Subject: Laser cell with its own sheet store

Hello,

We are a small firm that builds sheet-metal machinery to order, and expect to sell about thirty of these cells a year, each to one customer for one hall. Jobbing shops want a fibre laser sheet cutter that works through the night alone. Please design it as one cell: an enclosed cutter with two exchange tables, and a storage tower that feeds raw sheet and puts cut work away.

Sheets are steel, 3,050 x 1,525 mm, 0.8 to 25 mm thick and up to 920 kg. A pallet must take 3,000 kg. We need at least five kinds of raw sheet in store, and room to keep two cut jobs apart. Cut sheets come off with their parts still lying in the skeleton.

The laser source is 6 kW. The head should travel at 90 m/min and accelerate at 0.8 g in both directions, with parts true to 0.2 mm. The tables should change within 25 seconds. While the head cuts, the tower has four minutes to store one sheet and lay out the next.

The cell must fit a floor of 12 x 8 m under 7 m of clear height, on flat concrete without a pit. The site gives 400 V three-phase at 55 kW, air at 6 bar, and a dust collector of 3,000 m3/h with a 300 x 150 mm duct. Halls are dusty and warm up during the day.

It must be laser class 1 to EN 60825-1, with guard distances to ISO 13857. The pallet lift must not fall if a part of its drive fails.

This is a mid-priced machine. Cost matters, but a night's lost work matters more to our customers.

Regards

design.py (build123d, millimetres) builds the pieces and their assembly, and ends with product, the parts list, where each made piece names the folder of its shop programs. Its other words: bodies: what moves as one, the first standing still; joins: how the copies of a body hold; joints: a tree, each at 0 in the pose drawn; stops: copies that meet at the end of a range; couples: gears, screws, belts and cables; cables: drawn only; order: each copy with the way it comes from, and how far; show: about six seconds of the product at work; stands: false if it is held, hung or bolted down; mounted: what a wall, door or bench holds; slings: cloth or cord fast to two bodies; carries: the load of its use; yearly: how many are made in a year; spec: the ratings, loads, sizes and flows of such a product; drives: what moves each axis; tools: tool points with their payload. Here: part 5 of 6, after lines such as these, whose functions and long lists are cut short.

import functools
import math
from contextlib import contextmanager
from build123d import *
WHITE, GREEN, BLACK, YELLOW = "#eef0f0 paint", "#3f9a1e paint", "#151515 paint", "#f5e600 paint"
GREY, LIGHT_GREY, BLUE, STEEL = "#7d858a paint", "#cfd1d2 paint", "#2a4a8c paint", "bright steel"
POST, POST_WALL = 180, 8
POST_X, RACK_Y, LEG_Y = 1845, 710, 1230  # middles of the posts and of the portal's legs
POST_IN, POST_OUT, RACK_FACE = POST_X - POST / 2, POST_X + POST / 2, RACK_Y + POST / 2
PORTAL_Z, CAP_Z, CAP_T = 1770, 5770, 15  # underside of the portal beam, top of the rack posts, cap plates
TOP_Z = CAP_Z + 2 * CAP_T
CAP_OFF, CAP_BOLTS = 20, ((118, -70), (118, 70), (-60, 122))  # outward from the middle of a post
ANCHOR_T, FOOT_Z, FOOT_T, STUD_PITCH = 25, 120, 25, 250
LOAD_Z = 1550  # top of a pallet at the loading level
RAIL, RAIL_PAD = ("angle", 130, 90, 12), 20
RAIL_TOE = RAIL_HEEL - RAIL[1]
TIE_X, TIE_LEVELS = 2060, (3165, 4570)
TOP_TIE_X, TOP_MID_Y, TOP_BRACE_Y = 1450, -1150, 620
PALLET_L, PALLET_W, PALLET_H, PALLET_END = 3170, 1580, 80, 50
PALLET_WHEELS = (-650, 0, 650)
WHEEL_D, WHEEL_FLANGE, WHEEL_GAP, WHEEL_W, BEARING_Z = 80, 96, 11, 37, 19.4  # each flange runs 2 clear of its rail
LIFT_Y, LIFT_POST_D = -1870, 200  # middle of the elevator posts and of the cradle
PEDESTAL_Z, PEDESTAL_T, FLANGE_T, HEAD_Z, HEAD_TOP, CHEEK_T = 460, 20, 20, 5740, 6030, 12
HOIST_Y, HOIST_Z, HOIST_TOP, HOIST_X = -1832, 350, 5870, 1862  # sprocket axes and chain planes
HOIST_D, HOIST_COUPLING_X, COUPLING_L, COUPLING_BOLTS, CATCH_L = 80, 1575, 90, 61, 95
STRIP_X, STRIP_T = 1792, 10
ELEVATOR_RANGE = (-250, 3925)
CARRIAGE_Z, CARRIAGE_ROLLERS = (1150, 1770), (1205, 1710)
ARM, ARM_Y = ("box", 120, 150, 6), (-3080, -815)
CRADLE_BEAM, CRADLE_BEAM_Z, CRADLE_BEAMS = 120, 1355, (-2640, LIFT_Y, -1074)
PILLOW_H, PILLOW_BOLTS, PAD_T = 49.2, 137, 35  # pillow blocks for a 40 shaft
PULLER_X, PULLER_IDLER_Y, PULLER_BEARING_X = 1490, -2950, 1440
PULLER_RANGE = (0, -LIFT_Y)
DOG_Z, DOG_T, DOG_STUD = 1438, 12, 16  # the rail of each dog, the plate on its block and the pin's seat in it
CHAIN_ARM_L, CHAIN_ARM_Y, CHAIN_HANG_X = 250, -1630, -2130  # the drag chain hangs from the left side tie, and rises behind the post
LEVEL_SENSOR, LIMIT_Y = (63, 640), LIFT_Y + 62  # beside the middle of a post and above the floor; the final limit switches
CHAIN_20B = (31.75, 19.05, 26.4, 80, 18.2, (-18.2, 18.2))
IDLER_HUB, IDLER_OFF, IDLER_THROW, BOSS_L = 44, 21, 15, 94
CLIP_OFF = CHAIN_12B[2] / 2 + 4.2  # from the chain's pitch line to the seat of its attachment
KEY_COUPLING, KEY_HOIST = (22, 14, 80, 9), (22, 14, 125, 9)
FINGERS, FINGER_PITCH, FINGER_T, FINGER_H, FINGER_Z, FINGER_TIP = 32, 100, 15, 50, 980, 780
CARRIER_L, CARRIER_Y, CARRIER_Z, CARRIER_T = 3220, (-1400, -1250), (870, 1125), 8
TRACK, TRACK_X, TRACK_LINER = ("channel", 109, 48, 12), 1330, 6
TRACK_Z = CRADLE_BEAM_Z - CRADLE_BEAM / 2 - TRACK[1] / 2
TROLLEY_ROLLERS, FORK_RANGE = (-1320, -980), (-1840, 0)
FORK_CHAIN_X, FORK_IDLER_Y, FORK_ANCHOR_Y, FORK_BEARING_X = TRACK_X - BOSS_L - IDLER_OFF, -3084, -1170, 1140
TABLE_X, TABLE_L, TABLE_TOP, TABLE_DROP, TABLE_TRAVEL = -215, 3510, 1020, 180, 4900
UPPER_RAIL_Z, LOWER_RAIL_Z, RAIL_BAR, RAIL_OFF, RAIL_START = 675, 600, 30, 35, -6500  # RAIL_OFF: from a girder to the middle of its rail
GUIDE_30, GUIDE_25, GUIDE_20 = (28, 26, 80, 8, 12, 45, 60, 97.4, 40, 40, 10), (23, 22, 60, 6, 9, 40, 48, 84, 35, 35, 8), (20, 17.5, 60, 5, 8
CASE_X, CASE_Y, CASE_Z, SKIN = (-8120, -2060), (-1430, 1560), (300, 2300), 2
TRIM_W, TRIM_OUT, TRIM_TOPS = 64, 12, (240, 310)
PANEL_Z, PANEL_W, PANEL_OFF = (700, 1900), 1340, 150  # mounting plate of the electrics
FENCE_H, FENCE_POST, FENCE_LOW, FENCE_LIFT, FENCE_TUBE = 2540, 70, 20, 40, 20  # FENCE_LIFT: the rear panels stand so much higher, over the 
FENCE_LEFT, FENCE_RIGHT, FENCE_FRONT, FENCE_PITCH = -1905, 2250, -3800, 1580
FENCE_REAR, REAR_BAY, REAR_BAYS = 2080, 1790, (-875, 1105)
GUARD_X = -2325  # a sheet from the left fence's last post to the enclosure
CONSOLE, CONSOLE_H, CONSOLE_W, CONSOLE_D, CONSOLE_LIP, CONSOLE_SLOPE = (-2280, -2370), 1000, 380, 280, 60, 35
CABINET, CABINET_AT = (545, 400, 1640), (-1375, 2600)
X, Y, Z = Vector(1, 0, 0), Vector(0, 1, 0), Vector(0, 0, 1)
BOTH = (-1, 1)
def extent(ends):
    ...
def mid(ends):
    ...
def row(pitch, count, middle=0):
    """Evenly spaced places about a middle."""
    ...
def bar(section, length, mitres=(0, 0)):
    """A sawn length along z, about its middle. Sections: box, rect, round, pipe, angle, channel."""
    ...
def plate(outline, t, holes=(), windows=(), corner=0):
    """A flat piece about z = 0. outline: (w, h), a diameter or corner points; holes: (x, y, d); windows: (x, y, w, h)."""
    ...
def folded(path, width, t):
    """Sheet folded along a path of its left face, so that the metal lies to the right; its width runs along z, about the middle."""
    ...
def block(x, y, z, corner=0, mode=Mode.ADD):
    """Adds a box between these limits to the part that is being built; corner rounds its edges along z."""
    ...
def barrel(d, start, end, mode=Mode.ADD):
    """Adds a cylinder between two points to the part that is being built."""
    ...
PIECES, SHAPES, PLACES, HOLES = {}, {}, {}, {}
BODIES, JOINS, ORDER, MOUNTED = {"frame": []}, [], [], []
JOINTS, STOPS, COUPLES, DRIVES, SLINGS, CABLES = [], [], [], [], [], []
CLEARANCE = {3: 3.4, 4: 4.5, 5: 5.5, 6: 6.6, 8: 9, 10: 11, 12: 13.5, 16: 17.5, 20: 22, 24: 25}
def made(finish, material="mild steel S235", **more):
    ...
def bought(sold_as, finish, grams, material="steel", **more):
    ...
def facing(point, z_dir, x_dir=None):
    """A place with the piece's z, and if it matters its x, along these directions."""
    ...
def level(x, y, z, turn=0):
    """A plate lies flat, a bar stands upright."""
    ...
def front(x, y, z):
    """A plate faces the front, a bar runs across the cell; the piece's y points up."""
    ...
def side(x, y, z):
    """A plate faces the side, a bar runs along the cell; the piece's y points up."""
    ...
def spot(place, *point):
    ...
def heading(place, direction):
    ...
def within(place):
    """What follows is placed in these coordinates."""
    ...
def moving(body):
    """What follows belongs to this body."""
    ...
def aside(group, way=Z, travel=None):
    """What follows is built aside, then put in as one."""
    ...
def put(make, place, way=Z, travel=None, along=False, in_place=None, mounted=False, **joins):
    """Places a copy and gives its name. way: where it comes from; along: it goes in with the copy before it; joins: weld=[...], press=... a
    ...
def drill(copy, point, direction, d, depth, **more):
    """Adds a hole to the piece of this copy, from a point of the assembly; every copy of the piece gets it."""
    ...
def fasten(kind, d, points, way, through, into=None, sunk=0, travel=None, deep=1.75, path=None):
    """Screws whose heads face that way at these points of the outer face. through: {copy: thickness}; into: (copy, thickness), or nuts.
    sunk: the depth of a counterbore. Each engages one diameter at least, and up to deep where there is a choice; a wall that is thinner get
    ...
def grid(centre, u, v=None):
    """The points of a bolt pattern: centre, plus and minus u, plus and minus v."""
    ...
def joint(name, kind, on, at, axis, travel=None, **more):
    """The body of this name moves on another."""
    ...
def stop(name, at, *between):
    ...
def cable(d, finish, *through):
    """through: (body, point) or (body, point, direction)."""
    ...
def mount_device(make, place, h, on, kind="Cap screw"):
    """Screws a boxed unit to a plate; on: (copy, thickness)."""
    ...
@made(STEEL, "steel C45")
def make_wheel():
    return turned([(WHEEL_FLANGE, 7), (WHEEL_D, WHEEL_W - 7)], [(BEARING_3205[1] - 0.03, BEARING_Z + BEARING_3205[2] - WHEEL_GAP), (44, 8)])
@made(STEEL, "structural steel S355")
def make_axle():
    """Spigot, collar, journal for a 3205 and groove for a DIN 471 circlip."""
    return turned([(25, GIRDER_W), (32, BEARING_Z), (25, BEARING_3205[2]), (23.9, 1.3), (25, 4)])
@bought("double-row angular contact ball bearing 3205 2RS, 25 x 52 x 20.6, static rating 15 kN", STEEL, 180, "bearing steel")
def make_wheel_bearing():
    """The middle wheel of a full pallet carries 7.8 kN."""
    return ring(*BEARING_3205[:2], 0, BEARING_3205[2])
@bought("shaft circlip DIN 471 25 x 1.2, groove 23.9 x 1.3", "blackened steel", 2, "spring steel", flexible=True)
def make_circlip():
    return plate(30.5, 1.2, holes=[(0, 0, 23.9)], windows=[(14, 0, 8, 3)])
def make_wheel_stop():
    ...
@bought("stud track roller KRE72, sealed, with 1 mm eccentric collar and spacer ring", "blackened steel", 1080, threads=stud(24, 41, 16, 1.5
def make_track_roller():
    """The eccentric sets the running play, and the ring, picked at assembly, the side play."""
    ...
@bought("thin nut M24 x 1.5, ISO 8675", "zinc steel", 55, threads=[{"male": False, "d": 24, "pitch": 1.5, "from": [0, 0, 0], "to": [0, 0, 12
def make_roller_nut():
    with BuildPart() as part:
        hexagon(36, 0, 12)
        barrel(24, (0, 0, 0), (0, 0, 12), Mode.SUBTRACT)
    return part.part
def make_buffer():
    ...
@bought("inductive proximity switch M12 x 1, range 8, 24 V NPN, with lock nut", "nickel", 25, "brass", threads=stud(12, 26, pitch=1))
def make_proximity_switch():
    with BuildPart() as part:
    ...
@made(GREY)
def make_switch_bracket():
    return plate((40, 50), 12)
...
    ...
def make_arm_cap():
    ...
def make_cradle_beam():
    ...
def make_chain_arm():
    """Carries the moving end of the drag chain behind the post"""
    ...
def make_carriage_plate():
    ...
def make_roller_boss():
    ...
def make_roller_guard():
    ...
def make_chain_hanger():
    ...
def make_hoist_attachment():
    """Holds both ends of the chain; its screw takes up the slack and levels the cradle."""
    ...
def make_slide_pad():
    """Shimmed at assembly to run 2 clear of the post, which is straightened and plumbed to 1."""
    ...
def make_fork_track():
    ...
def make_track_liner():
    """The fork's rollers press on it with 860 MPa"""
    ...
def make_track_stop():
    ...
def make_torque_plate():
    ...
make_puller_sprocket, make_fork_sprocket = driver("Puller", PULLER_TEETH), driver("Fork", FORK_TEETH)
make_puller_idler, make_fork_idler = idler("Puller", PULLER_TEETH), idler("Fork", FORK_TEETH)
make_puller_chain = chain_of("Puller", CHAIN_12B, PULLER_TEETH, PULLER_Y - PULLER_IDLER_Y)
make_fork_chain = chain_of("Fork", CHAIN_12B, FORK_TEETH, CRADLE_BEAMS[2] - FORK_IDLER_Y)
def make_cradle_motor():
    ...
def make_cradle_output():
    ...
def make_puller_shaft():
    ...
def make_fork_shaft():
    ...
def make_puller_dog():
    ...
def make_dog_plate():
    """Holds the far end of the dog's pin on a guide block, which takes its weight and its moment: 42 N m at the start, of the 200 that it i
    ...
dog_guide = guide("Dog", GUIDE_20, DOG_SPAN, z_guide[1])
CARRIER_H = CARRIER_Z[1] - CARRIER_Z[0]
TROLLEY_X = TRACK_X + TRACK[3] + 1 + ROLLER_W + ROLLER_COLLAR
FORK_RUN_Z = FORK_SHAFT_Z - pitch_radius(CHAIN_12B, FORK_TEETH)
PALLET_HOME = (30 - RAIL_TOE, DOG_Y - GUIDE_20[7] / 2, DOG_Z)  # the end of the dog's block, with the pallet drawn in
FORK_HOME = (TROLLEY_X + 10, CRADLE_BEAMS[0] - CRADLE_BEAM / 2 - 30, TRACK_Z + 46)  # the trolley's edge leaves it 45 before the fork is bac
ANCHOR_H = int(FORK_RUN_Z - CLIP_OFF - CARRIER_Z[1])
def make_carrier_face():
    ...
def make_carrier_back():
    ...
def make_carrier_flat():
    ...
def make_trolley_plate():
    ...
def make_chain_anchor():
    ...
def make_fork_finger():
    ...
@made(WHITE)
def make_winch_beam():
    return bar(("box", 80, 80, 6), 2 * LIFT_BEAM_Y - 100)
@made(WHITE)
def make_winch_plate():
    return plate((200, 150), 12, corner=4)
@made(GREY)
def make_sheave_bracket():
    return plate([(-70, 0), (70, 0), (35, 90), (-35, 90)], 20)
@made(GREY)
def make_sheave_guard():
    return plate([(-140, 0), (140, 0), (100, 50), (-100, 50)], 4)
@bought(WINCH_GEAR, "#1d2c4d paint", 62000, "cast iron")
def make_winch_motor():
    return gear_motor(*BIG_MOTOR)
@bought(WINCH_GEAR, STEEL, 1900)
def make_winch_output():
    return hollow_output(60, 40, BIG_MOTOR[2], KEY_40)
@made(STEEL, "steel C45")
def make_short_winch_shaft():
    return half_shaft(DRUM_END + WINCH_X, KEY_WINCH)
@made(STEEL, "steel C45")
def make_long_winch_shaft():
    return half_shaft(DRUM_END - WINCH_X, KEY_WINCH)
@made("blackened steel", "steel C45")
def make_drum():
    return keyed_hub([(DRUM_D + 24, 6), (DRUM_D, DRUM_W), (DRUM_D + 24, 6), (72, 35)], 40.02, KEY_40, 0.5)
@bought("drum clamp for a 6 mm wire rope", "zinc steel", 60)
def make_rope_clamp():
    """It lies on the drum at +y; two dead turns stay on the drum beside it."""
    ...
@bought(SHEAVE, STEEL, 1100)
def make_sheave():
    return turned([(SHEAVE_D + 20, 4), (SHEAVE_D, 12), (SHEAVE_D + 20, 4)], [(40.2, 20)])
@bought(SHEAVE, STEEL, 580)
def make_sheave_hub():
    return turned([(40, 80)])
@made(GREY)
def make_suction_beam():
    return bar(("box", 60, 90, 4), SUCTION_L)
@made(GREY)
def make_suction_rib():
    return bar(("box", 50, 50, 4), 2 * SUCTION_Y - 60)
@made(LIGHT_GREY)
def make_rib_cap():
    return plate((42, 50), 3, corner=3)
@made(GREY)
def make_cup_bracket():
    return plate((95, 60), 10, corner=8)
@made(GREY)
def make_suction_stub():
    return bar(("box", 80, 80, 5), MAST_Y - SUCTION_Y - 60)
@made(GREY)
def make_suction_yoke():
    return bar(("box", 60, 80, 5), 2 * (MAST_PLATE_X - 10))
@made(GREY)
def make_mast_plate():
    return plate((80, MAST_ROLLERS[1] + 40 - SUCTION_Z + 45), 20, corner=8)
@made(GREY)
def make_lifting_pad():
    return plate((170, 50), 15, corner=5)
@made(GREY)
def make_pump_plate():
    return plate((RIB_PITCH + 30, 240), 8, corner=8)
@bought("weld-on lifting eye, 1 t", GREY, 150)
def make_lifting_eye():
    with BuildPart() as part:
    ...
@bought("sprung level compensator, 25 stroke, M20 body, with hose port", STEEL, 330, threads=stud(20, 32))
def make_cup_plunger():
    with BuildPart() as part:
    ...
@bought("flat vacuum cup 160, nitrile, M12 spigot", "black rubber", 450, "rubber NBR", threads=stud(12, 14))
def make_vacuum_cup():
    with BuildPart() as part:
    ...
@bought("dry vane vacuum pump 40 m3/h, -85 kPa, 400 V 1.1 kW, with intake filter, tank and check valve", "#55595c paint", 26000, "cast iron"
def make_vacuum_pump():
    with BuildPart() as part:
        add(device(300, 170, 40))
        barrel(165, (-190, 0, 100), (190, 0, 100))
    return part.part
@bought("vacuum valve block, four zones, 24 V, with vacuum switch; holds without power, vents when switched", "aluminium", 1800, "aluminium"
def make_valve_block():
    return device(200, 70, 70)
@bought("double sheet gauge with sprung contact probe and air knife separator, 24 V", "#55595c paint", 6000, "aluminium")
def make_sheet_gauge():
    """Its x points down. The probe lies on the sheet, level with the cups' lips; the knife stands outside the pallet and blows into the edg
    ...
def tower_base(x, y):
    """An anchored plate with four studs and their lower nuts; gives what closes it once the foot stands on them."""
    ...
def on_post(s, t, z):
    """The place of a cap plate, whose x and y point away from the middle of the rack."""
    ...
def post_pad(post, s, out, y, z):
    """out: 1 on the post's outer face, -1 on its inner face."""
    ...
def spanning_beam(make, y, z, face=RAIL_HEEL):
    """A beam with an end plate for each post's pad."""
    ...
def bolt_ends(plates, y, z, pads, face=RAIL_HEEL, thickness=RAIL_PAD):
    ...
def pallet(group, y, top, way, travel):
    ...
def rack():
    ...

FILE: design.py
def elevator_post(s):
    x, outward = s * POST_X, facing((0, HOIST_Y, HOIST_Z), X * s, Z)
    close = tower_base(x, LIFT_Y)
    with aside(f"pedestal {s:+}", Z, 200):
        foot = put(make_foot_plate, level(x, LIFT_Y, FOOT_Z - FOOT_T / 2))
        cheeks = [put(make_pedestal_cheek, side(x + t * s * (POST - PEDESTAL_T) / 2, LIFT_Y + 15, (PEDESTAL_Z + FOOT_Z) / 2), weld=foot) for t in BOTH]
        put(make_pedestal_front, front(x, LIFT_Y - 110 + CHEEK_T / 2, (PEDESTAL_Z + FOOT_Z) / 2), weld=[foot, *cheeks])
        flange = put(make_post_flange, level(x, LIFT_Y + 10, PEDESTAL_Z + FLANGE_T / 2), weld=cheeks)
    close(foot)
    with moving("hoist"):
        wheel = put(make_hoist_sprocket, outward * Pos(0, 0, HOIST_X), Y, 220)
        with aside(f"hoist stub {s:+}", -X * s, 450):
            stub = put(make_hoist_stub, outward * Pos(0, 0, HOIST_COUPLING_X + 2))
            fit_key(KEY_HOIST, HOIST_D, outward, HOIST_COUPLING_X + 2 + STUB_KEYS[1][0], stub)
        lock(wheel, outward * Rot(0, 0, 90 + 90 * s), HOIST_X - 45, HOIST_D, 120, 16)
        fit_key(KEY_COUPLING, HOIST_D, outward, HOIST_COUPLING_X + 2 + STUB_KEYS[2][0], stub)
    for t, cheek in zip(BOTH, cheeks):
        out, seat = X * s * t, Vector(x + s * t * POST / 2, HOIST_Y, HOIST_Z)
        housing = put(make_safety_catch if t > 0 else make_flange_bearing, facing(seat, out), out, 220)
        with moving("hoist"):
            if t > 0:
                put(make_catch_hub, facing(seat, out, Z), along=True, press=stub)
            else:
                lock(put(make_flange_bearing_ring, facing(seat, out), along=True), facing(seat, out), 72, HOIST_D, 100, 8)
        fasten("Bolt", 16, grid(seat + out * 22, Y * 82.5, Z * 82.5), out, {housing: 22}, (cheek, PEDESTAL_T), travel=260)
    with moving("hoist"):
        fit_key(KEY_COUPLING, HOIST_D, outward, HOIST_COUPLING_X + 2 + STUB_KEYS[0][0], stub)
        half = put(make_coupling_half, outward * Pos(0, 0, HOIST_COUPLING_X + COUPLING_L) * Rot(180, 0, 0), -X * s, press=stub)
    head_z, stop_z = (HEAD_TOP - 6 + HEAD_Z) / 2, CARRIAGE_Z[0] + ELEVATOR_RANGE[0] - 50
    with aside(f"elevator post {s:+}", Z, 200):
        post = put(make_elevator_post, level(x, LIFT_Y, (HEAD_Z + LIFT_POST_Z) / 2, 90 - 90 * s))
        sole = put(make_post_flange, level(x, LIFT_Y + 10, LIFT_POST_Z - FLANGE_T / 2), -Z, weld=post)
        for t in BOTH:
            put(make_guide_strip, level(s * STRIP_X, LIFT_Y + t * (LIFT_POST_D + STRIP_T) / 2, (HEAD_Z + 800) / 2), Y * t, weld=post)
        heads = [put(make, side(x + t * s * (POST - CHEEK_T) / 2, LIFT_Y, head_z), weld=post) for t, make in zip(BOTH, (make_inner_head_cheek, make_outer_head_cheek))]
        put(make_head_front, front(x, LIFT_Y - (LIFT_POST_D - CHEEK_T) / 2, head_z), weld=[post, *heads])
        put(make_head_cap, level(x, LIFT_Y, HEAD_TOP - 3), weld=heads)
        pads = [post_pad(post, s, 1, LIFT_Y, z) for z in TIE_LEVELS]
        bracket = put(make_buffer_bracket, level(s * (POST_IN - 35), LIFT_Y, stop_z - CAP_T / 2), -X * s, weld=post)
        put(make_foot_gusset, facing((s * POST_IN, LIFT_Y + 25, stop_z - CAP_T), -Y * s, -X * s), -Z, weld=[post, bracket])
        if s < 0:
            home_switch(post, FINAL_LIMITS[0], X, Z)()
        buffer = screw_in(make_buffer, bracket, Vector(s * (POST_IN - 35), LIFT_Y, stop_z), Z, CAP_T)
        # It looks up at the cradle's arm. The hoist levels by it, to within 1 while a pallet crosses, however the chains stretch
        mount_device(level_sensor[0], facing((s * POST_IN, LIFT_Y + s * LEVEL_SENSOR[0], LEVEL_SENSOR[1]), -X * s, -Y * s), level_sensor[1], (post, POST_WALL), "Button screw")
        top, name = facing((0, HOIST_Y, HOIST_TOP), X * s), f"{'left' if s < 0 else 'right'} hoist idler"
        put(make_hoist_idler_sleeve, top * Pos(0, 0, POST_IN + CHEEK_T), Y, 200)
        with moving(name):
            idler_wheel = put(make_hoist_idler, top * Pos(0, 0, HOIST_X), along=True)
        with aside(f"head axle {s:+}", X * s, 200):
            axle = put(make_axle_flange, top * Pos(0, 0, POST_OUT + CAP_T / 2))
            put(make_head_axle, top * Pos(0, 0, POST_X + 1), -X * s, weld=axle)
        fasten("Cap screw", 10, grid((s * (POST_OUT + CAP_T), HOIST_Y, HOIST_TOP), Y * 42, Z * 42), X * s, {axle: CAP_T}, (heads[1], CHEEK_T))
        joint(name, "hinge", "frame", (s * HOIST_X, HOIST_Y, HOIST_TOP), X)
    fasten("Bolt", 16, grid((x, LIFT_Y + 10, LIFT_POST_Z), X * 120, Y * 145) + grid((x, LIFT_Y - 135, LIFT_POST_Z), X * 40), Z, {sole: FLANGE_T, flange: FLANGE_T})
    return {"post": post, "pads": pads, "head": heads[0], "half": half, "sprocket": wheel, "idler": (name, idler_wheel), "buffer": buffer}


def hoist_drive(posts):
    middle = Vector(0, HOIST_Y - 70, 0)
    with aside("gearbox stand"):
        sole = put(make_gearbox_sole, Location(middle + Z * ANCHOR_T / 2), mounted=True)
        stools = [put(make_gearbox_stool, front(s * 130, middle.Y, (HOIST_Z - 230 + ANCHOR_T) / 2), weld=sole) for s in BOTH]
    anchor(sole, grid(middle + Z * ANCHOR_T, X * 205, Y * 225), 20, ANCHOR_T)
    axis = side(0, HOIST_Y, HOIST_Z)
    with aside("hoist drive", Z, 400):
        case = put(make_hoist_gearbox, axis)
        put(make_hoist_motor, front(0, HOIST_Y - 300, HOIST_Z - 30), along=True)
        with moving("hoist"):
            output = put(make_hoist_output, axis * Rot(0, 0, 90), along=True)
            halves = []
            for s in BOTH:
                outward = facing((0, HOIST_Y, HOIST_Z), X * s, Z)
                with aside(f"hoist shaft {s:+}", X * s, 150):
                    shaft = put(make_hoist_shaft, outward * Pos(0, 0, 2), press=output)
                    for z, key in SHAFT_KEYS:
                        fit_key(key, HOIST_D, outward, z + 2, shaft)
                    halves.append(put(make_coupling_half, outward * Pos(0, 0, HOIST_COUPLING_X - COUPLING_L), X * s, press=shaft))
    for s, stool in zip(BOTH, stools):
        fasten("Bolt", 16, [(s * 130, HOIST_Y + y, HOIST_Z - 205) for y in (-250, -80, 70)], Z, {case: 25}, (stool, HOIST_Z - 230 - ANCHOR_T))
    with moving("hoist"):
        for s, half, post in zip(BOTH, halves, posts):
            face = facing((0, HOIST_Y, HOIST_Z), X * s, Z) * Pos(0, 0, HOIST_COUPLING_X - COUPLING_L)
            for hole in PolarLocations(COUPLING_BOLTS, 4, 22.5).local_locations:  # each half has four plain holes and four tapped ones
                way_in = [-X * s * 135, heading(face, hole.position) * 2, -Y * 500]
                fasten("Cap screw", 16, [spot(face, hole.position)], -X * s, {half: COUPLING_L}, (post["half"], COUPLING_L), path=way_in)
    joint("hoist", "hinge", "frame", (0, HOIST_Y, HOIST_Z), X)
    # 11 kW at 1450 rpm is 72 N m; through 87:1 at 92 % on a radius of 86.4 that is 66 kN and 150 mm/s. Either chain alone bears three times the full load.
    DRIVES.append({"joint": "elevator", "by": [case, output], "rated": 66000, "peak": 100000, "speed": 150, "brake": True})


def cradle_drive(slide, place, parts, chain_x, bearing_x, idler_point, pads, torque, bosses):
    """Cross shaft, idlers and two chains under the pallet."""
    half, wheel, idlers, loop = parts
    with within(place):
        case, hollow, wheels = line_shaft(f"{slide} shaft", "elevator", make_cradle_motor, make_cradle_output, (half, half), (chain_x, chain_x), (bearing_x, bearing_x), wheel, pads,
                                          (torque, grid((115, 0, SMALL_MOTOR[2] / 2 + 12), X * 50, Y * 35)), -Y)
    loops = []
    for s, boss, driving in zip(BOTH, bosses, wheels[::-1]):
        name = f"{'left' if s < 0 else 'right'} {slide} idler"
        turning = mount_idler(idlers, name, "elevator", (s * (chain_x + IDLER_OFF), *idler_point), -X * s, (boss, BOSS_L))
        loops.append(put(loop, side(s * chain_x, (place.position.Y + idler_point[0]) / 2, idler_point[1]), in_place="threaded"))
        COUPLES.append({"follows": name, "drive": f"{slide} shaft", "between": [turning, driving], "belt": loops[-1]})
    return [case, hollow]


def cradle():
    puller_axis, fork_axis = facing((0, PULLER_Y, CRADLE_BEAM_Z), -X, -Z), facing((0, CRADLE_BEAMS[2], FORK_SHAFT_Z), -X, -Y)
    hanger_y = HOIST_RUN_Y + CHAIN_20B[2] / 2 + 5.2
    with moving("elevator"), aside("cradle", Z, 5000):
        beams = [put(make_cradle_beam, side(0, y, CRADLE_BEAM_Z)) for y in CRADLE_BEAMS]
        arms = [put(make_cradle_arm, facing((s * ARM_X, mid(ARM_Y), RAIL_TOP - ARM[2] / 2), Y * s, -X * s), X * s, weld=beams) for s in BOTH]
        for s, arm in zip(BOTH, arms):
            for t, y in zip(BOTH, ARM_Y):
                put(make_arm_cap, front(s * ARM_X, y + 2 * t, RAIL_TOP - ARM[2] / 2), Y * t, weld=arm)
        stops = [put(make_wheel_stop, level(s * (RAIL_TOE + 30), LIFT_Y + PALLET_WHEELS[0] - WHEEL_D / 2 - RAIL_BAR / 2, RAIL_TOP + 27.5), weld=arm) for s, arm in zip(BOTH, arms)]
        tracks = [put(make_fork_track, facing((s * TRACK_X, sum(TRACK_Y) / 2, TRACK_Z), Y * s, Z), -Z, weld=beams) for s in BOTH]
        for s, track in zip(BOTH, tracks):
            for t in BOTH:
                put(make_track_liner, front(s * (TRACK_X + (TRACK[2] + TRACK[3]) / 2), mid(TRACK_Y), TRACK_Z + t * (TRACK[1] / 2 - TRACK[3] - TRACK_LINER / 2)), X * s, 50, weld=track)
        cheeks = [put(make_carriage_plate, facing((s * CHEEK_X, LIFT_Y, sum(CARRIAGE_Z) / 2), X * s, Y * s), X * s, weld=arm) for s, arm in zip(BOTH, arms)]
        seats = [(s, Vector(s * (CHEEK_X + 30), LIFT_Y + t * ROLLER_OFF, z), cheek) for s, cheek in zip(BOTH, cheeks) for t in BOTH for z in CARRIAGE_ROLLERS]
        bosses = [put(make_roller_boss, facing(point - X * s * 10, X * s), X * s, weld=cheek) for s, point, cheek in seats]
        for s, cheek in zip(BOTH, cheeks):
            put(make_roller_guard, facing((s * (CHEEK_X + 65), LIFT_Y - ROLLER_OFF - 30, sum(CARRIAGE_Z) / 2), -Y * s, X * s), X * s, weld=cheek)
        hangers = [put(make_chain_hanger, facing((s * (CHEEK_X + 10), hanger_y + 12.5, sum(CARRIAGE_Z) / 2), -Y * s, X * s), X * s, weld=cheek) for s, cheek in zip(BOTH, cheeks)]
        fittings = []
        for axis, bearing_x in ((puller_axis, PULLER_BEARING_X), (fork_axis, FORK_BEARING_X)):
            with within(axis):
                pads = [put(make_bearing_pad, facing((0, PILLOW_H + PAD_T / 2, s * bearing_x), X, Z), -Y, weld=beams[2]) for s in BOTH]
                fittings.append((pads, put(make_torque_plate, level(0, 0, SMALL_MOTOR[2] / 2 + 6), X, weld=beams[2])))
        put(make_chain_arm, side(-RAIL_TOE - ARM[1] - CHAIN_ARM_L / 2, CHAIN_ARM_Y, CRADLE_BEAM_Z), -X, weld=arms[0])
        puller_bosses = [put(make_idler_boss, facing((s * (RAIL_TOE - BOSS_L / 2), PULLER_IDLER_Y, CRADLE_BEAM_Z + IDLER_THROW), -X * s), -X * s, weld=arm) for s, arm in zip(BOTH, arms)]
        fork_bosses = [put(make_idler_boss, facing((s * (TRACK_X - BOSS_L / 2), FORK_IDLER_Y, FORK_SHAFT_Z + IDLER_THROW), -X * s), -X * s, weld=track) for s, track in zip(BOTH, tracks)]
        for fit in (home_switch(arms[0], PALLET_HOME, X, Y), home_switch(beams[0], FORK_HOME, -Y, -Z)):
            fit()
        fit_rollers([(boss, point, X * s) for (s, point, _), boss in zip(seats, bosses)])
        for s, cheek in zip(BOTH, cheeks):
            for z in CARRIAGE_ROLLERS:
                pad = put(make_slide_pad, facing((s * (CHEEK_X + 10 + SLIDE_PAD_T / 2), LIFT_Y, z), X * s), X * s)
                fasten("Cap screw", 5, grid((s * (CHEEK_X + 10 + SLIDE_PAD_T), LIFT_Y, z), Y * 30), X * s, {pad: SLIDE_PAD_T}, (cheek, 20), sunk=5)
        clips = []
        for s, hanger in zip(BOTH, hangers):
            clips.append(put(make_hoist_attachment, facing((s * HOIST_X, HOIST_RUN_Y, sum(CARRIAGE_Z) / 2), -Y, Z), -Y, 20))
            fasten("Bolt", 12, grid((s * HOIST_X, hanger_y - 5, sum(CARRIAGE_Z) / 2), X * 55, Z * 32), -Y, {clips[-1]: 5}, (hanger, 25), path=[-Y * 60, X * s * 300])
        for (s, name), arm in zip(DOGS.items(), arms):
            with within(facing((s * RAIL_TOE, 0, DOG_Z), -X * s, Y)):
                (carriage,), _ = lay_guide(dog_guide, GUIDE_20, DOG_SPAN, (DOG_Y,), name, (arm, ARM[3]), buffers=False, way=-Y * s)
                with moving(name):
                    holder = put(make_dog_plate, facing((DOG_Y, 0, GUIDE_20[5] + DOG_T / 2), X * s, Y * s), Z, 30)
                    screw_to_block(carriage, GUIDE_20, (DOG_Y, 0, GUIDE_20[5] + DOG_T), X, Y, holder, DOG_T)
            with moving(name):
                drill(holder, (s * DOG_FACE, DOG_Y, PULLER_RUN_Z), X * s, DOG_STUD, DOG_T, reamed=True)
                put(make_puller_dog, facing((s * PULLER_X, DOG_Y, PULLER_RUN_Z), -Z, Y * s), -X * s, 20)
                lock(holder, facing((s * DOG_FACE, DOG_Y, PULLER_RUN_Z), X * s, Y * s), DOG_T / 2, DOG_STUD - 0.04, 2 * (DOG_Z - PULLER_RUN_Z) + GUIDE_20[6], 8, thread=5)
        puller = cradle_drive("puller", puller_axis, (make_puller_shaft, make_puller_sprocket, make_puller_idler, make_puller_chain),
                              PULLER_X, PULLER_BEARING_X, (PULLER_IDLER_Y, CRADLE_BEAM_Z), *fittings[0], puller_bosses)
        fork = cradle_drive("fork", fork_axis, (make_fork_shaft, make_fork_sprocket, make_fork_idler, make_fork_chain),
                            FORK_CHAIN_X, FORK_BEARING_X, (FORK_IDLER_Y, FORK_SHAFT_Z), *fittings[1], fork_bosses)
    return {"tracks": tracks, "cheeks": cheeks, "stop": stops[0], "puller": puller, "fork": fork}


def fork(carrier):
    middle_y, middle_z = sum(CARRIER_Y) / 2, sum(CARRIER_Z) / 2

    def track_stops(end):
        for s, track in zip(BOTH, carrier["tracks"]):
            y = TRACK_Y[end > 0] - end * 35
            block_copy = put(make_track_stop, facing((s * (TRACK_X + TRACK[3] + 15), y, TRACK_Z), Y * s, Z), X * s, 40)
            fasten("Cap screw", 10, grid((s * TRACK_X, y, TRACK_Z), Z * 15), -X * s, {track: TRACK[3]}, (block_copy, 30), travel=30)
        return block_copy
    with moving("elevator"):
        rear = track_stops(1)
    with moving("fork"), aside("fork", -Y, 2400):
        flats = [put(make_carrier_flat, level(0, middle_y, middle_z + t * (CARRIER_H - CARRIER_T) / 2)) for t in BOTH]
        face = put(make_carrier_face, front(0, CARRIER_Y[0] + CARRIER_T / 2, middle_z), -Y, weld=flats)
        back = put(make_carrier_back, front(0, CARRIER_Y[1] - CARRIER_T / 2, middle_z), Y, weld=flats)
        trolleys = [put(make_trolley_plate, side(s * (TROLLEY_X + 10), 0, 0), weld=flats[1]) for s in BOTH]
        for y, z in ((TROLLEY_ROLLERS[0], TRACK_Z - 70), (sum(TROLLEY_ROLLERS) / 2 + 80, TRACK_Z)):  # they hold the plate while its seats are bored
            drill(trolleys[1], (TROLLEY_X, y, z), X, CLEARANCE[5], 20)
        anchors = [put(make_chain_anchor, front(s * FORK_CHAIN_X, FORK_ANCHOR_Y - 75, CARRIER_Z[1] + ANCHOR_H / 2), weld=flats[1]) for s in BOTH]
        rollers = fit_rollers([(trolley, Vector(s * TROLLEY_X, y, TRACK_Z), -X * s) for s, trolley in zip(BOTH, trolleys) for y in TROLLEY_ROLLERS])
        fingers = [(x, put(make_fork_finger, side(x, CARRIER_Y[0] + CARRIER_T, FINGER_Z), Y, 160)) for x in row(FINGER_PITCH, FINGERS)]
        for x, finger in fingers:
            fasten("Cap screw", 10, [(x, CARRIER_Y[0], FINGER_Z)], -Y, {face: CARRIER_T}, (finger, 100))
    with moving("fork"):
        seat = CARRIER_Z[1] + ANCHOR_H
        clips = [put(make_chain_attachment, facing((s * FORK_CHAIN_X, FORK_ANCHOR_Y, seat + CLIP_OFF), Z, Y), [Y * 45, -Z * 40]) for s in BOTH]
        for s, clip, block_copy in zip(BOTH, clips, anchors):
            fasten("Cap screw", 6, grid((s * FORK_CHAIN_X, FORK_ANCHOR_Y, seat + 4), X * 21), Z, {clip: 4}, (block_copy, ANCHOR_H), travel=20)
    with moving("elevator"):
        near = track_stops(-1)
    joint("fork", "slide", "elevator", (0, middle_y, TRACK_Z), Y, FORK_RANGE)
    stop("fork", FORK_RANGE[0], rollers[2], near)
    stop("fork", FORK_RANGE[1], rollers[3], rear)
    pulls("fork shaft", "fork", "elevator", (-FORK_CHAIN_X, CRADLE_BEAMS[2], FORK_RUN_Z), (-FORK_CHAIN_X, FORK_ANCHOR_Y - 19, FORK_RUN_Z))
    # 1.1 kW at 1420 rpm is 7.4 N m; through 40:1 at 92 % on a radius of 45.8 that is 5.9 kN and 170 mm/s. Stripping the heaviest sheet takes 3 kN.
    DRIVES.append({"joint": "fork", "by": carrier["fork"], "rated": 5900, "peak": 10000, "speed": 170, "brake": True})
    return fingers[FINGERS // 2][1]

def pallet_puller(carrier):
    """A dog in the upper run of each chain runs on a rail along the cradle's arm, and stands in a hook of the pallet."""
    with moving("puller"):
        wheels = pallet("pallet on the cradle", LIFT_Y, LOAD_Z, Z, 400)
    joint("puller", "slide", "elevator", (0, LIFT_Y, LOAD_Z - PALLET_H / 2), Y, PULLER_RANGE, lifts_off=True)
    stop("puller", PULLER_RANGE[0], wheels[0], carrier["stop"])
    pulls("puller shaft", "puller", "elevator", (-PULLER_X, PULLER_Y, PULLER_RUN_Z), (-PULLER_X, DOG_Y, PULLER_RUN_Z))
    for s, name in DOGS.items():
        joint(name, "slide", "elevator", (s * PULLER_X, DOG_Y, PULLER_RUN_Z), Y, PULLER_RANGE)
        pulls("puller shaft", name, "elevator", (s * PULLER_X, PULLER_Y, PULLER_RUN_Z), (s * PULLER_X, DOG_Y, PULLER_RUN_Z), wheel_leads=True)
    # 7.4 N m through 40:1 at 92 % on a radius of 79 is 3.4 kN and 290 mm/s. A full pallet takes 0.5 kN to roll, and 1.6 kN more to start at 0.5 m/s2, or 2.3 more to creep over the chocks.
    DRIVES.append({"joint": "puller", "by": carrier["puller"], "rated": 3400, "peak": 6000, "speed": 290, "brake": True})
    return wheels


def top_frame(frames, posts):
    z = TOP_Z + POST / 2
    with aside("top frame", Z, 400):
        sides = [put(make_portal_beam, front(s * POST_X, 0, z)) for s in BOTH]
        crosses = [put(make_top_cross_beam, side(0, t * (RACK_FACE - 60), z), weld=sides) for t in BOTH]
        braces = []
        for s in BOTH:
            run = Vector(POST_IN, s * TOP_BRACE_Y, 0).normalized()
            braces.append(put(make_top_brace, facing((0, 0, TOP_Z + 68 + s * 28), run, Z.cross(run) * s), Z, 200, weld=sides + braces[1:]))
            if s < 0:
                braces.append(put(make_brace_gusset, level(0, 0, TOP_Z + 68), weld=braces[0]))
        for s, beam in zip(BOTH, sides):
            for t in BOTH:
                put(make_tube_cap, front(s * POST_X, t * (RACK_FACE + 2), z), Y * t, weld=beam)
        pads = [[put(make_cap_plate, on_post(s, t, TOP_Z - CAP_T / 2), -Z, weld=beam) for t in BOTH] for s, beam in zip(BOTH, sides)]
        ties = [put(make_top_tie, front(s * TOP_TIE_X, (HEAD_BEAM_Y + 60 - RACK_FACE) / 2, z), -Y, weld=crosses[0]) for s in BOTH]
        put(make_top_spreader, side(0, TOP_MID_Y, z), Z, 200, weld=ties)
        head, plates = spanning_beam(make_head_beam, HEAD_BEAM_Y, z, POST_IN)
        JOINS.extend([head, tie, "weld"] for tie in ties)
        under = z - 130
        brackets = [put(make_buffer_bracket, level(s * (POST_IN - 35), HEAD_BEAM_Y, under - CAP_T / 2), -Z, weld=end) for s, end in zip(BOTH, plates)]
        buffers = [screw_in(make_buffer, bracket, Vector(s * (POST_IN - 35), HEAD_BEAM_Y, under - CAP_T), -Z, CAP_T) for s, bracket in zip(BOTH, brackets)]
    for s, frame, pair in zip(BOTH, frames, pads):
        for t, pad, cap in zip(BOTH, pair, frame["caps"]):
            fasten("Bolt", 16, [(s * (POST_X + u), t * (RACK_Y + v), TOP_Z) for u, v in CAP_BOLTS], Z, {pad: CAP_T, cap: CAP_T})
    bolt_ends(plates, HEAD_BEAM_Y, z, [post["head"] for post in posts], POST_IN, CHEEK_T)
    for s, frame, post in zip(BOTH, frames, posts):
        for k, height in enumerate(TIE_LEVELS):
            with aside(f"side tie {s:+} {height}", X * s):
                tie = put(make_side_tie, front(s * TIE_X, (LIFT_Y - RACK_Y) / 2, height))
                for t in BOTH:
                    put(make_tie_cap, front(s * TIE_X, (LIFT_Y - RACK_Y) / 2 + t * ((-RACK_Y - LIFT_Y) / 2 + 71.5), height), Y * t, weld=tie)
                stubs = [put(make_tie_stub, side(s * (TIE_X - 40 + TIE_FACE) / 2, y, height), -X * s, weld=tie) for y in (LIFT_Y, -RACK_Y)]
                ends = [put(make_end_plate, side(s * (TIE_FACE - CAP_T / 2), y, height), -X * s, weld=stub) for y, stub in zip((LIFT_Y, -RACK_Y), stubs)]
            for y, end, into in zip((LIFT_Y, -RACK_Y), ends, (post["pads"][k], frame["pads"]["ties"][k])):
                fasten("Bolt", 12, grid((s * TIE_FACE, y, height), Y * 28, Z * 112), X * s, {end: CAP_T}, (into, RAIL_PAD))
    return buffers[0]


def tower():
    frames, loading_stop = rack()
    posts = [elevator_post(s) for s in BOTH]
    hoist_drive(posts)
    carrier = cradle()
    home_switch(posts[0]["post"], FINAL_LIMITS[1], X, -Z)()
    loops = [put(make_hoist_chain, facing((s * HOIST_X, HOIST_Y, (HOIST_Z + HOIST_TOP) / 2), X, Z), in_place="threaded") for s in BOTH]
    finger = fork(carrier)
    wheels = pallet_puller(carrier)
    top_buffer = top_frame(frames, posts)

    # The fork must be back to pass the shelves, and the upper table in the cutter before the cradle goes below its loading level.
    joint("elevator", "slide", "frame", (0, LIFT_Y, sum(CARRIAGE_Z) / 2), Z, ELEVATOR_RANGE, after={"fork": FORK_RANGE[0], **TABLES_FREE, "upper table": -TABLE_TRAVEL})
    stop("elevator", ELEVATOR_RANGE[0], carrier["cheeks"][0], posts[0]["buffer"])
    stop("elevator", ELEVATOR_RANGE[1], carrier["cheeks"][0], top_buffer)
    pulls("hoist", "elevator", "frame", (CHAIN_20B[5][0] - HOIST_X, HOIST_RUN_Y, HOIST_Z), (CHAIN_20B[5][0] - HOIST_X, HOIST_RUN_Y, sum(CARRIAGE_Z) / 2))
    COUPLES.extend({"follows": post["idler"][0], "drive": "hoist", "between": [post["idler"][1], post["sprocket"]], "belt": loop} for post, loop in zip(posts, loops))

    stop("puller", PULLER_RANGE[1], wheels[2], loading_stop)
    return finger


# ================================================================ fence, console and cabinet

FENCE_BOX, MESH_BOX, SOLE = ("box", FENCE_POST, FENCE_POST, 3), ("box", FENCE_TUBE, FENCE_TUBE, 2), 10
FENCE_FIELD = FENCE_H - FENCE_LOW - FENCE_LIFT
SIDE_W, REAR_W = FENCE_PITCH - FENCE_POST, REAR_BAY - FENCE_POST
CONSOLE_RISE = (CONSOLE_D - 40) * math.tan(math.radians(CONSOLE_SLOPE))
CONSOLE_SECTION = [(-CONSOLE_D / 2, 0), (-CONSOLE_D / 2, CONSOLE_LIP), (CONSOLE_D / 2 - 40, CONSOLE_LIP + CONSOLE_RISE), (CONSOLE_D / 2, CONSOLE_LIP + CONSOLE_RISE), (CONSOLE_D / 2, 0)]
CABINET_VENTS, TOWER_SWITCH, ENTRY_H = 600, (-160, 540), 52  # vents above and below the door's middle, switch on the plate, cable entry
DOOR_MIDDLE, PLATE_MIDDLE = CABINET[2] / 2 + 30, CABINET[2] / 2 + 50
CABINET_EARTHS = (((CABINET[0] / 2 - SKIN, 60, 100), -X), ((190, CABINET[1] / 2, 450), -Y))  # on shell and door
CURTAIN_Z, REAR_ENDS = 950, (REAR_BAYS[0] - REAR_BAY / 2, REAR_BAYS[1] + REAR_BAY / 2)
# One pair of light curtains closes the front, and one each of the two ways in at the rear: (point, the way that its seat faces)
CURTAINS = (((FENCE_LEFT + FENCE_POST / 2, FENCE_FRONT), X), ((FENCE_RIGHT - FENCE_POST / 2, FENCE_FRONT), -X), ((FENCE_RIGHT, FENCE_FRONT + 3 * FENCE_PITCH + FENCE_POST / 2), Y),
            ((REAR_ENDS[1], FENCE_REAR - FENCE_POST / 2), -Y), ((REAR_ENDS[0], FENCE_REAR - FENCE_POST / 2), -Y), ((CASE_X[1], CASE_Y[1] - 90), X))
CURTAIN_H, CURTAIN_OUT, CURTAIN = 1200, 28, "safety light curtain, sender or receiver, 1200 high, 24 V 5 W, with two swivel feet"
GUARD_START, GUARD_Z = (FENCE_LEFT - 175, FENCE_FRONT + FENCE_PITCH + FENCE_POST / 2), (FENCE_LOW, FENCE_LOW + FENCE_FIELD)  # its first bend clears the elevator post's anchor plate
RESISTORS = ((90, 700), (90, 1200), (-90, 1200), (-90, 700))  # on the cabinet's far side: three in parallel for the hoist, one for the winch
CONSOLE_BUTTONS, CONSOLE_SCREEN = ((140, 90), (140, 0), (140, -75)), -45


@made(YELLOW)
def make_fence_post():
    return bar(FENCE_BOX, FENCE_H - SOLE - 3)


@bought(CURTAIN, YELLOW, 900, "aluminium")
def make_light_curtain():
    """It stands along y and looks along z."""
    with BuildPart() as part:
        block((-14, 14), (-CURTAIN_H / 2, CURTAIN_H / 2), (-12, 12))
        block((-6, 6), (20 - CURTAIN_H / 2, CURTAIN_H / 2 - 20), (11, 12), mode=Mode.SUBTRACT)  # window
        barrel(16, (0, -CURTAIN_H / 2 - 12, 0), (0, CURTAIN_H / 2 + 12, 0))
    return part.part


@bought(CURTAIN, "black plastic", 40, "PA6")
def make_curtain_foot():
    """The curtain's end turns in its eye, and is clamped there."""
    with BuildPart() as part:
        block((-14, 14), (0, 32), (0, 4), corner=2)
        block((-14, 14), (0, 12), (0, CURTAIN_OUT + 14))
        barrel(16, (0, 0, CURTAIN_OUT), (0, 12, CURTAIN_OUT), Mode.SUBTRACT)
    return part.part


@made(WHITE)
def make_gap_guard():
    """Closes the way to the elevator post and its chains beside the console."""
    (x, y), face = GUARD_START, CASE_Y[0] - SKIN
    with BuildPart() as part:
        add(folded([(FENCE_LEFT + 20, y), (x, y), (GUARD_X, face), (GUARD_X - 50, face)], extent(GUARD_Z), SKIN))
        run = Vector(GUARD_X - x, face - y).normalized()
        for z, end in ((CASE_Z[0] + TRIM_W, Align.MAX), (CASE_Z[1] - TRIM_W, Align.MIN)):  # clears the edge trim
            with Locations(Plane(Vector(GUARD_X, face, z - mid(GUARD_Z)) - run * 25, x_dir=run, z_dir=Z)):
                Box(150, 150, extent(GUARD_Z), align=(Align.MIN, Align.CENTER, end), mode=Mode.SUBTRACT)
    return part.part


@made(YELLOW)
def make_fence_foot():
    return plate((130, 130), SOLE, corner=8)


@made(YELLOW)
def make_fence_gusset():
    return plate([(0, 0), (26, 0), (12, 130), (0, 130)], 6)


@made(YELLOW)
def make_fence_cap():
    return plate((FENCE_POST - 2, FENCE_POST - 2), 3, corner=5)


@made(YELLOW)
def make_fence_stile():
    return bar(MESH_BOX, FENCE_FIELD)


@made(YELLOW)
def make_side_fence_rail():
    return bar(MESH_BOX, SIDE_W - 2 * FENCE_TUBE)


@made(YELLOW)
def make_rear_fence_rail():
    return bar(MESH_BOX, REAR_W - 2 * FENCE_TUBE)


@made(YELLOW)
def make_side_fence_sheet():
    """Closed, as the cradle's arm runs 170 behind it."""
    return plate((SIDE_W - FENCE_TUBE, FENCE_FIELD - FENCE_TUBE), SKIN)


@made(YELLOW)
def make_rear_fence_sheet():
    return plate((REAR_W - FENCE_TUBE, FENCE_FIELD - FENCE_TUBE), SKIN)


@made(LIGHT_GREY)
def make_console_sole():
    return plate((320, 220), SOLE, holes=[(0, 0, 50)], corner=10)


@made(LIGHT_GREY)
def make_console_column():
    return bar(("box", 300, 200, 4), CONSOLE_H - SOLE)


@made(WHITE)
def make_console_base():
    return plate((CONSOLE_W - 0.6, CONSOLE_D - 2 * SKIN - 0.6), 10, windows=[(0, 0, 270, 170)], corner=3)


def console_face():
    """The sloped face, in the hood's coordinates."""
    slope = math.radians(CONSOLE_SLOPE)
    return facing((-20, CONSOLE_LIP + CONSOLE_RISE / 2, 0), Vector(-math.sin(slope), math.cos(slope), 0), Z)


@made(WHITE)
def make_console_hood():
    with BuildPart() as part:
        add(folded(CONSOLE_SECTION, CONSOLE_W, SKIN))
        for (x, y), d in zip((*CONSOLE_BUTTONS, (CONSOLE_SCREEN, 0)), (22.3, 22.3, 22.3, 60)):
            with Locations(console_face() * Pos(x, y, 0)):
                Cylinder(d / 2, 3 * SKIN, mode=Mode.SUBTRACT)
    return part.part


@made(WHITE)
def make_console_side():
    return plate(CONSOLE_SECTION, SKIN, corner=2 * SKIN)


@made(GREY)
def make_cabinet_shell():
    x, y = CABINET[0] / 2, CABINET[1] / 2
    return folded([(x - 30, y), (x, y), (x, -y), (-x, -y), (-x, y), (30 - x, y)], CABINET[2] - SOLE - 3, SKIN)


@made(GREY)
def make_cabinet_sole():
    return plate(CABINET[:2], SOLE, corner=2 * SKIN)


@made(GREY)
def make_cabinet_roof():
    return plate(CABINET[:2], 3, corner=2 * SKIN)


@made(GREY)
def make_cabinet_door():
    return plate((CABINET[0] - 10, CABINET[2] - 70), SKIN, holes=[(-TOWER_SWITCH[0], TOWER_SWITCH[1] + PLATE_MIDDLE - DOOR_MIDDLE, 40)], windows=vents(CABINET_VENTS), corner=4)


@made("zinc steel", "galvanised steel DX51D")
def make_cabinet_plate():
    return plate((CABINET[0] - 80, CABINET[2] - 240), 3)


@bought("cable entry frame with grommets and strain relief", "black plastic", 300, "PA6")
def make_cable_entry():
    with BuildPart() as part:
        block((-240, 240), (-12, 12), (0, ENTRY_H))
        block((-210, 210), (-12, 12), (6, ENTRY_H - 7), mode=Mode.SUBTRACT)
    return part.part


def fence_post(x, y, turn):
    with aside(f"fence post {x} {y}"):
        sole = put(make_fence_foot, level(x, y, SOLE / 2), mounted=True)
        post = put(make_fence_post, level(x, y, (FENCE_H + SOLE - 3) / 2, turn), weld=sole)
        for out in (X, -X) if turn % 180 else (Y, -Y):  # clear of the panels
            put(make_fence_gusset, facing(Vector(x, y, SOLE) + out * FENCE_POST / 2, out.cross(Z), out), out, weld=[post, sole])
        put(make_fence_cap, level(x, y, FENCE_H - 1.5), weld=post)
    anchor(sole, grid((x, y, SOLE), Vector(48, 48, 0)), 10, SOLE)
    return post

def fence_panel(place, width, make_rail, make_sheet, posts):
    """In its own coordinates the panel runs along x, with y up and the sheet on its +z side."""
    with within(place):
        with aside(f"fence panel {len(PLACES['Fence stile']) // 2 + 1}", Y):  # from above, clear of the feet's anchor bolts
            rails = [put(make_rail, side(0, s * (FENCE_FIELD - FENCE_TUBE) / 2, 0)) for s in BOTH]
            stiles = [put(make_fence_stile, facing((s * (width - FENCE_TUBE) / 2, 0, 0), Y * s, X * s), X * s, weld=rails) for s in BOTH]
            put(make_sheet, Pos(0, 0, (FENCE_TUBE + SKIN) / 2), weld=rails + stiles)
            for s, stile in zip(BOTH, stiles):
                plug_ends([stile], s)
        for s, stile, post in zip(BOTH, stiles, posts):
            points = grid((s * (width / 2 - MESH_BOX[3]), 0, 0), Y * 550)
            for point in points:  # the head passes the inner wall, and clamps the outer
                drill(stile, point - X * s * (FENCE_TUBE - MESH_BOX[3]), X * s, 10, MESH_BOX[3])
                drill(stile, point + X * s * MESH_BOX[3], -X * s, CLEARANCE[5], MESH_BOX[3])
            fasten("Cap screw", 5, points, -X * s, {stile: MESH_BOX[3]}, (post, 3), travel=40)


def fence(end_wall, portal):
    z, ends = FENCE_LOW + FENCE_FIELD / 2, []
    for s, x, bays in zip(BOTH, (FENCE_LEFT, FENCE_RIGHT), (1, 3)):
        ys = [FENCE_FRONT + k * FENCE_PITCH for k in range(bays + 1)]
        curtained = (0, bays) if s > 0 else (0,)
        posts = [fence_post(x, y, 90 * s) for y in ys]
        for k in range(bays):
            fence_panel(side(x, mid(ys[k:]), z), SIDE_W, make_side_fence_rail, make_side_fence_sheet, posts[k:])
        ends += [posts[k] for k in curtained]
        if s < 0:
            guard = put(make_gap_guard, level(0, 0, mid(GUARD_Z)), -X, 60)
            fasten("Button screw", 5, grid((x, GUARD_START[1] + SKIN, z), Z * 550), Y, {guard: SKIN}, (posts[-1], 3))
            fasten("Button screw", 5, grid((GUARD_X - 30, CASE_Y[0] - SKIN, z), Z * 550), -Y, {guard: SKIN}, (portal, SKIN))
    for t, x in zip(BOTH[::-1], REAR_BAYS[::-1]):
        posts = [fence_post(x + s * REAR_BAY / 2, FENCE_REAR, 180) for s in BOTH]
        fence_panel(front(x, FENCE_REAR, z + FENCE_LIFT), REAR_W, make_rear_fence_rail, make_rear_fence_sheet, posts)
        ends.append(posts[t > 0])
    axes = [Vector(*point, CURTAIN_Z) + way * CURTAIN_OUT for point, way in CURTAINS]
    for k, carrier in enumerate([(post, 3) for post in ends] + [(end_wall, SKIN)]):
        way, aim = CURTAINS[k][1], (axes[k + (-1) ** k] - axes[k]).normalized()  # each is turned to its partner
        put(make_light_curtain, facing(axes[k], aim, Z.cross(aim)), way)
        seats = [facing(axes[k] - way * CURTAIN_OUT + Z * s * CURTAIN_H / 2, way, Z.cross(way) * s) for s in BOTH]
        feet = [put(make_curtain_foot, seat, along=True) for seat in seats]
        for seat, foot in zip(seats, feet):
            fasten("Cap screw", 5, [spot(seat, 0, 22, 4)], way, {foot: 4}, carrier)


def console():
    with within(Pos(*CONSOLE, 0)):
        with aside("console stand"):
            sole = put(make_console_sole, Pos(0, 0, SOLE / 2), mounted=True)
            column = put(make_console_column, Pos(0, 0, (CONSOLE_H + SOLE) / 2), weld=sole)
            base = put(make_console_base, Pos(0, 0, CONSOLE_H + 5), weld=column)
            drill(column, (0, 100, 40), -Y, 40, 4)
        anchor(sole, grid((0, 0, SOLE), X * 100), 10, SOLE)
        with aside("console hood"):
            hood = put(make_console_hood, side(0, 0, CONSOLE_H))
            sides = [put(make_console_side, side(s * (CONSOLE_W + SKIN) / 2, 0, CONSOLE_H), X * s, weld=hood) for s in BOTH]
            with within(side(0, 0, CONSOLE_H) * console_face()):
                mount_device(console_screen[0], Pos(CONSOLE_SCREEN, 0, 0), console_screen[1], (hood, SKIN))
                for parts, point in zip((stop_button, red_button, green_button), CONSOLE_BUTTONS):
                    fit_panel_unit(parts, Pos(*point, 0))
        for s in BOTH:
            fasten("Button screw", 5, grid((0, s * CONSOLE_D / 2, CONSOLE_H + 5), X * 150), Y * s, {hood: SKIN + 0.3}, (base, 50))


def cabinet():
    back = SKIN - CABINET[1] / 2
    with within(Pos(*CABINET_AT, 0)):
        with aside("cabinet"):
            sole = put(make_cabinet_sole, Pos(0, 0, SOLE / 2), mounted=True)
            shell = put(make_cabinet_shell, Pos(0, 0, (CABINET[2] + SOLE - 3) / 2), weld=sole)
            put(make_cabinet_roof, Pos(0, 0, CABINET[2] - 1.5), weld=shell)
            put(make_earth_stud, facing(*CABINET_EARTHS[0]), -X, weld=shell)
            corners = grid((0, back, PLATE_MIDDLE), X * 205, Z * 670)
            lugs = [put(make_panel_lug, front(*(point + Y * LUG_L / 2)), Y, 400, weld=shell) for point in corners]
        anchor(sole, grid((0, 100, SOLE), X * 200), 10, SOLE)
        for y, z in RESISTORS:
            mount_device(resistor[0], facing((-CABINET[0] / 2, y, z), -X, -Y), resistor[1], (shell, SKIN))
        with aside("cabinet electrics", Y, 450), within(facing((0, back + LUG_L + 3, PLATE_MIDDLE), Y, -X)):
            sheet = put(make_cabinet_plate, Pos(0, 0, -1.5))
            units = [(tower_switch, *TOWER_SWITCH), *[(contactor, x, 540) for x in row(80, 3, 70)], (power_supply, -140, 300), (safety_relay, -40, 300), (tower_plc, 110, 300),
                     *[(inverter, x, 30) for x in row(140, 3)], (breakers, 163, -300), (hoist_drive_unit, 0, -340), (earth_bar, -160, -450)]
            for (make, high), x, y in units:
                mount_device(make, Pos(x, y, 0), high, (sheet, 3))
        for point, lug in zip(corners, lugs):
            fasten("Button screw", 6, [point + Y * (LUG_L + 3)], Y, {sheet: 3}, (lug, LUG_L))
        entry = put(make_cable_entry, Pos(0, CABINET[1] / 2 - 14, SOLE), Y)
        fasten("Cap screw", 6, grid((0, CABINET[1] / 2 - 14, SOLE + ENTRY_H), X * 226), Z, {entry: ENTRY_H}, (sole, SOLE), sunk=9)
        with aside("cabinet door", Y):
            cover = put(make_cabinet_door, front(0, CABINET[1] / 2 + SKIN / 2, DOOR_MIDDLE))
            put(make_earth_stud, facing(*CABINET_EARTHS[1]), -Y, weld=cover)
            hang(filter_fan, front(0, CABINET[1] / 2, DOOR_MIDDLE - CABINET_VENTS), cover)
        fasten("Button screw", 5, [(s * (CABINET[0] / 2 - 17), CABINET[1] / 2 + SKIN, z) for s in BOTH for z in row(700, 3, DOOR_MIDDLE)], Y, {cover: SKIN}, (shell, SKIN))


# ================================================================ cables and hoses but for the elevator's drag chain

EARTH, HOSE = "#9acd32 plastic", "blue rubber"


def runs(d, body, points, radius=None):
    points, through = [Vector(point) for point in points], []
    for k, (start, end) in enumerate(zip(points, points[1:])):
        way, bend = (end - start).normalized(), min(radius or 4 * d, 0.45 * (end - start).length)
        through += [(body, start + way * (bend if k else 0), way), (body, end - way * (bend if k < len(points) - 2 else 0), way)]
    return through


def lead(d, body, *points, finish="black rubber"):
    """A cable that is laid in straight runs with rounded corners."""
    cable(d, finish, *runs(d, body, points))


def wire(at, d, high, *corners, finish="black rubber"):
    """A wire on a mounting plate; at(u, v, w) is a point w above the plate."""
    lead(d, "frame", *[at(u, v, high) for u, v in corners], finish=finish)


def phases(at, d, high, *corners):
    """Three single cores, one over the other."""
    for w in row(d + 2, 3, high):
        wire(at, d, w, *corners)


def jumpers(at, d, start, run, ends, high=40, finish="black rubber"):
    """Wires from one terminal to each of the others, along the level run."""
    for u, v in ends:
        wire(at, d, high, start, (start[0], run), (u, run), (u, v), finish=finish)


def onto_stud(point, way):
    return [Vector(point) + way * out for out in (60, 12)]


def cutter_unit(u, v, w=40):
    return (PANEL_FACE - w, PANEL_Y - u, mid(PANEL_Z) + v)


def board_terminal(x):
    return [cutter_unit(BOARD_AT[0] + x, BOARD_AT[1] - v, 17) for v in (BOARD[1] / 2, 120)]


def through_gland(u, v, w, edge, k=0):
    """From a terminal, past the plate's lower (-1) or upper (1) edge and out through the nearest gland, in its middle (k = 0) or at one of six places round it."""
    gland = min((place for place in GLANDS if place[1] * edge > 0), key=lambda place: abs(place[0] - u))
    across, up = (gland[0] + 18 * math.cos(k * math.pi / 3), gland[1] + 18 * math.sin(k * math.pi / 3)) if k else gland
    return [cutter_unit(u, v, w), cutter_unit(u, 570 * edge, w), cutter_unit(across, up, w), cutter_unit(across, up, -220)]


def from_board(x, k):
    return [board_terminal(x)[0], *through_gland(BOARD_AT[0] + x, -70, 17, -1, k)]


def from_relays(k):
    return through_gland(RELAYS_AT[0] + 25 * k - 75, RELAYS_AT[1] - 45, 30, -1, k)


def from_interface(k):
    return through_gland(INTERFACE_AT[0] + 18 * k - 54, INTERFACE_AT[1] - 55, 35, -1, k)


def on_left_sheet(at, y, z, out=40):
    return (CASE_X[0] + SKIN + out, at[0] + y, at[1] + z)


def well(k, dx, dy, *levels):
    """Up through one of the glands in the cabin's floor."""
    return [(mid(FLOOR_X) + WELLS_X + dx, WALL_MIDDLE + WELLS_Y[k] + dy, z) for z in levels]


def cutter_panel_wiring():
    unit, (source, first, second) = cutter_unit, CONTACTORS
    phases(unit, 11, 40, (-490, 320), (-490, 250), (-446, 250), (-446, 520), (-380, 520), (-380, 440))  # main switch to breakers, 35 mm2
    for u in (source, first):
        phases(unit, 8, 40, (-340, 360), (-340, 300), (-282, 300), (-282, 520), (u, 520), (u, 460))  # breakers to contactors, 10 mm2
    phases(unit, 8, 80, (first, 340), (first, 300), (first + 40, 300), (first + 40, 500), (second, 500), (second, 460))  # the two in series
    jumpers(unit, 10, (second, 340), 210, [*[(u, 135) for u in SERVO_DRIVES], (-20, 145)])  # 400 V to the drives, 4 x 2.5 mm2 each
    jumpers(unit, 6, (-370, 360), 270, [(25, 338)], 66)  # 400 V to the 24 V supply
    jumpers(unit, 5, (75, 338), 285, [(160, 350), (320, 310), (INTERFACE_AT[0] - 25, INTERFACE_AT[1] + 55)], finish="blue rubber")  # 24 V to safety relay, PC and laser interface
    lead(5, "frame", *board_terminal(0), *[unit(u, v, 17) for u, v in ((250, -70), (250, 250), (60, 250), (60, 338))], finish="blue rubber")  # 24 V to the board
    wire(unit, 6, 50, (85, 338), (85, 240), (270, 240), (270, -150), (RELAYS_AT[0] - 45, -150), (RELAYS_AT[0] - 45, RELAYS_AT[1] + 45), finish="blue rubber")  # 24 V to the relays' contacts
    lead(8, "frame", *board_terminal(40), unit(BOARD_AT[0] + 40, RELAYS_AT[1] + 45, 17), finish="grey rubber")  # the board's outputs to the relays' coils
    lead(5, "frame", unit(80, 338, 100), unit(80, 280, 100), unit(110, 200, 170), unit(110, -480, 170), unit(600, -540, 170), unit(600, -600, 170), unit(110, -600, 170), unit(110, FAN / 2 - DOOR_VENTS - 1, 170),
         finish="blue rubber")  # fan, with a loop at the hinges
    jumpers(unit, 4, (150, 450), 540, [(u, 460) for u in CONTACTORS], 105, "red rubber")  # contactor coils
    jumpers(unit, 6, (360, 310), 185, [*[(u - 20, 135) for u in SERVO_DRIVES], (-40, 145), (INTERFACE_AT[0] + 25, INTERFACE_AT[1] + 55)], 60, "green rubber")  # fieldbus
    lead(6, "frame", unit(400, 310, 50), unit(400, 86, 50), unit(400, 86, 19), finish="grey rubber")  # PC to board
    bar_end = (-640, 0, 14)
    lead(6, "frame", unit(*bar_end), unit(-640, -900, 14), unit(PANEL_Y - DOOR_EARTH[1], -900, 60), *onto_stud(DOOR_EARTH, X), finish=EARTH)
    lead(8, "frame", unit(*bar_end), unit(-640, -700, 14), *onto_stud(FRAME_EARTH, -X), finish=EARTH)
    lead(10, "frame", *through_gland(*bar_end, -1), *onto_stud(BED_EARTH, -X), finish=EARTH)
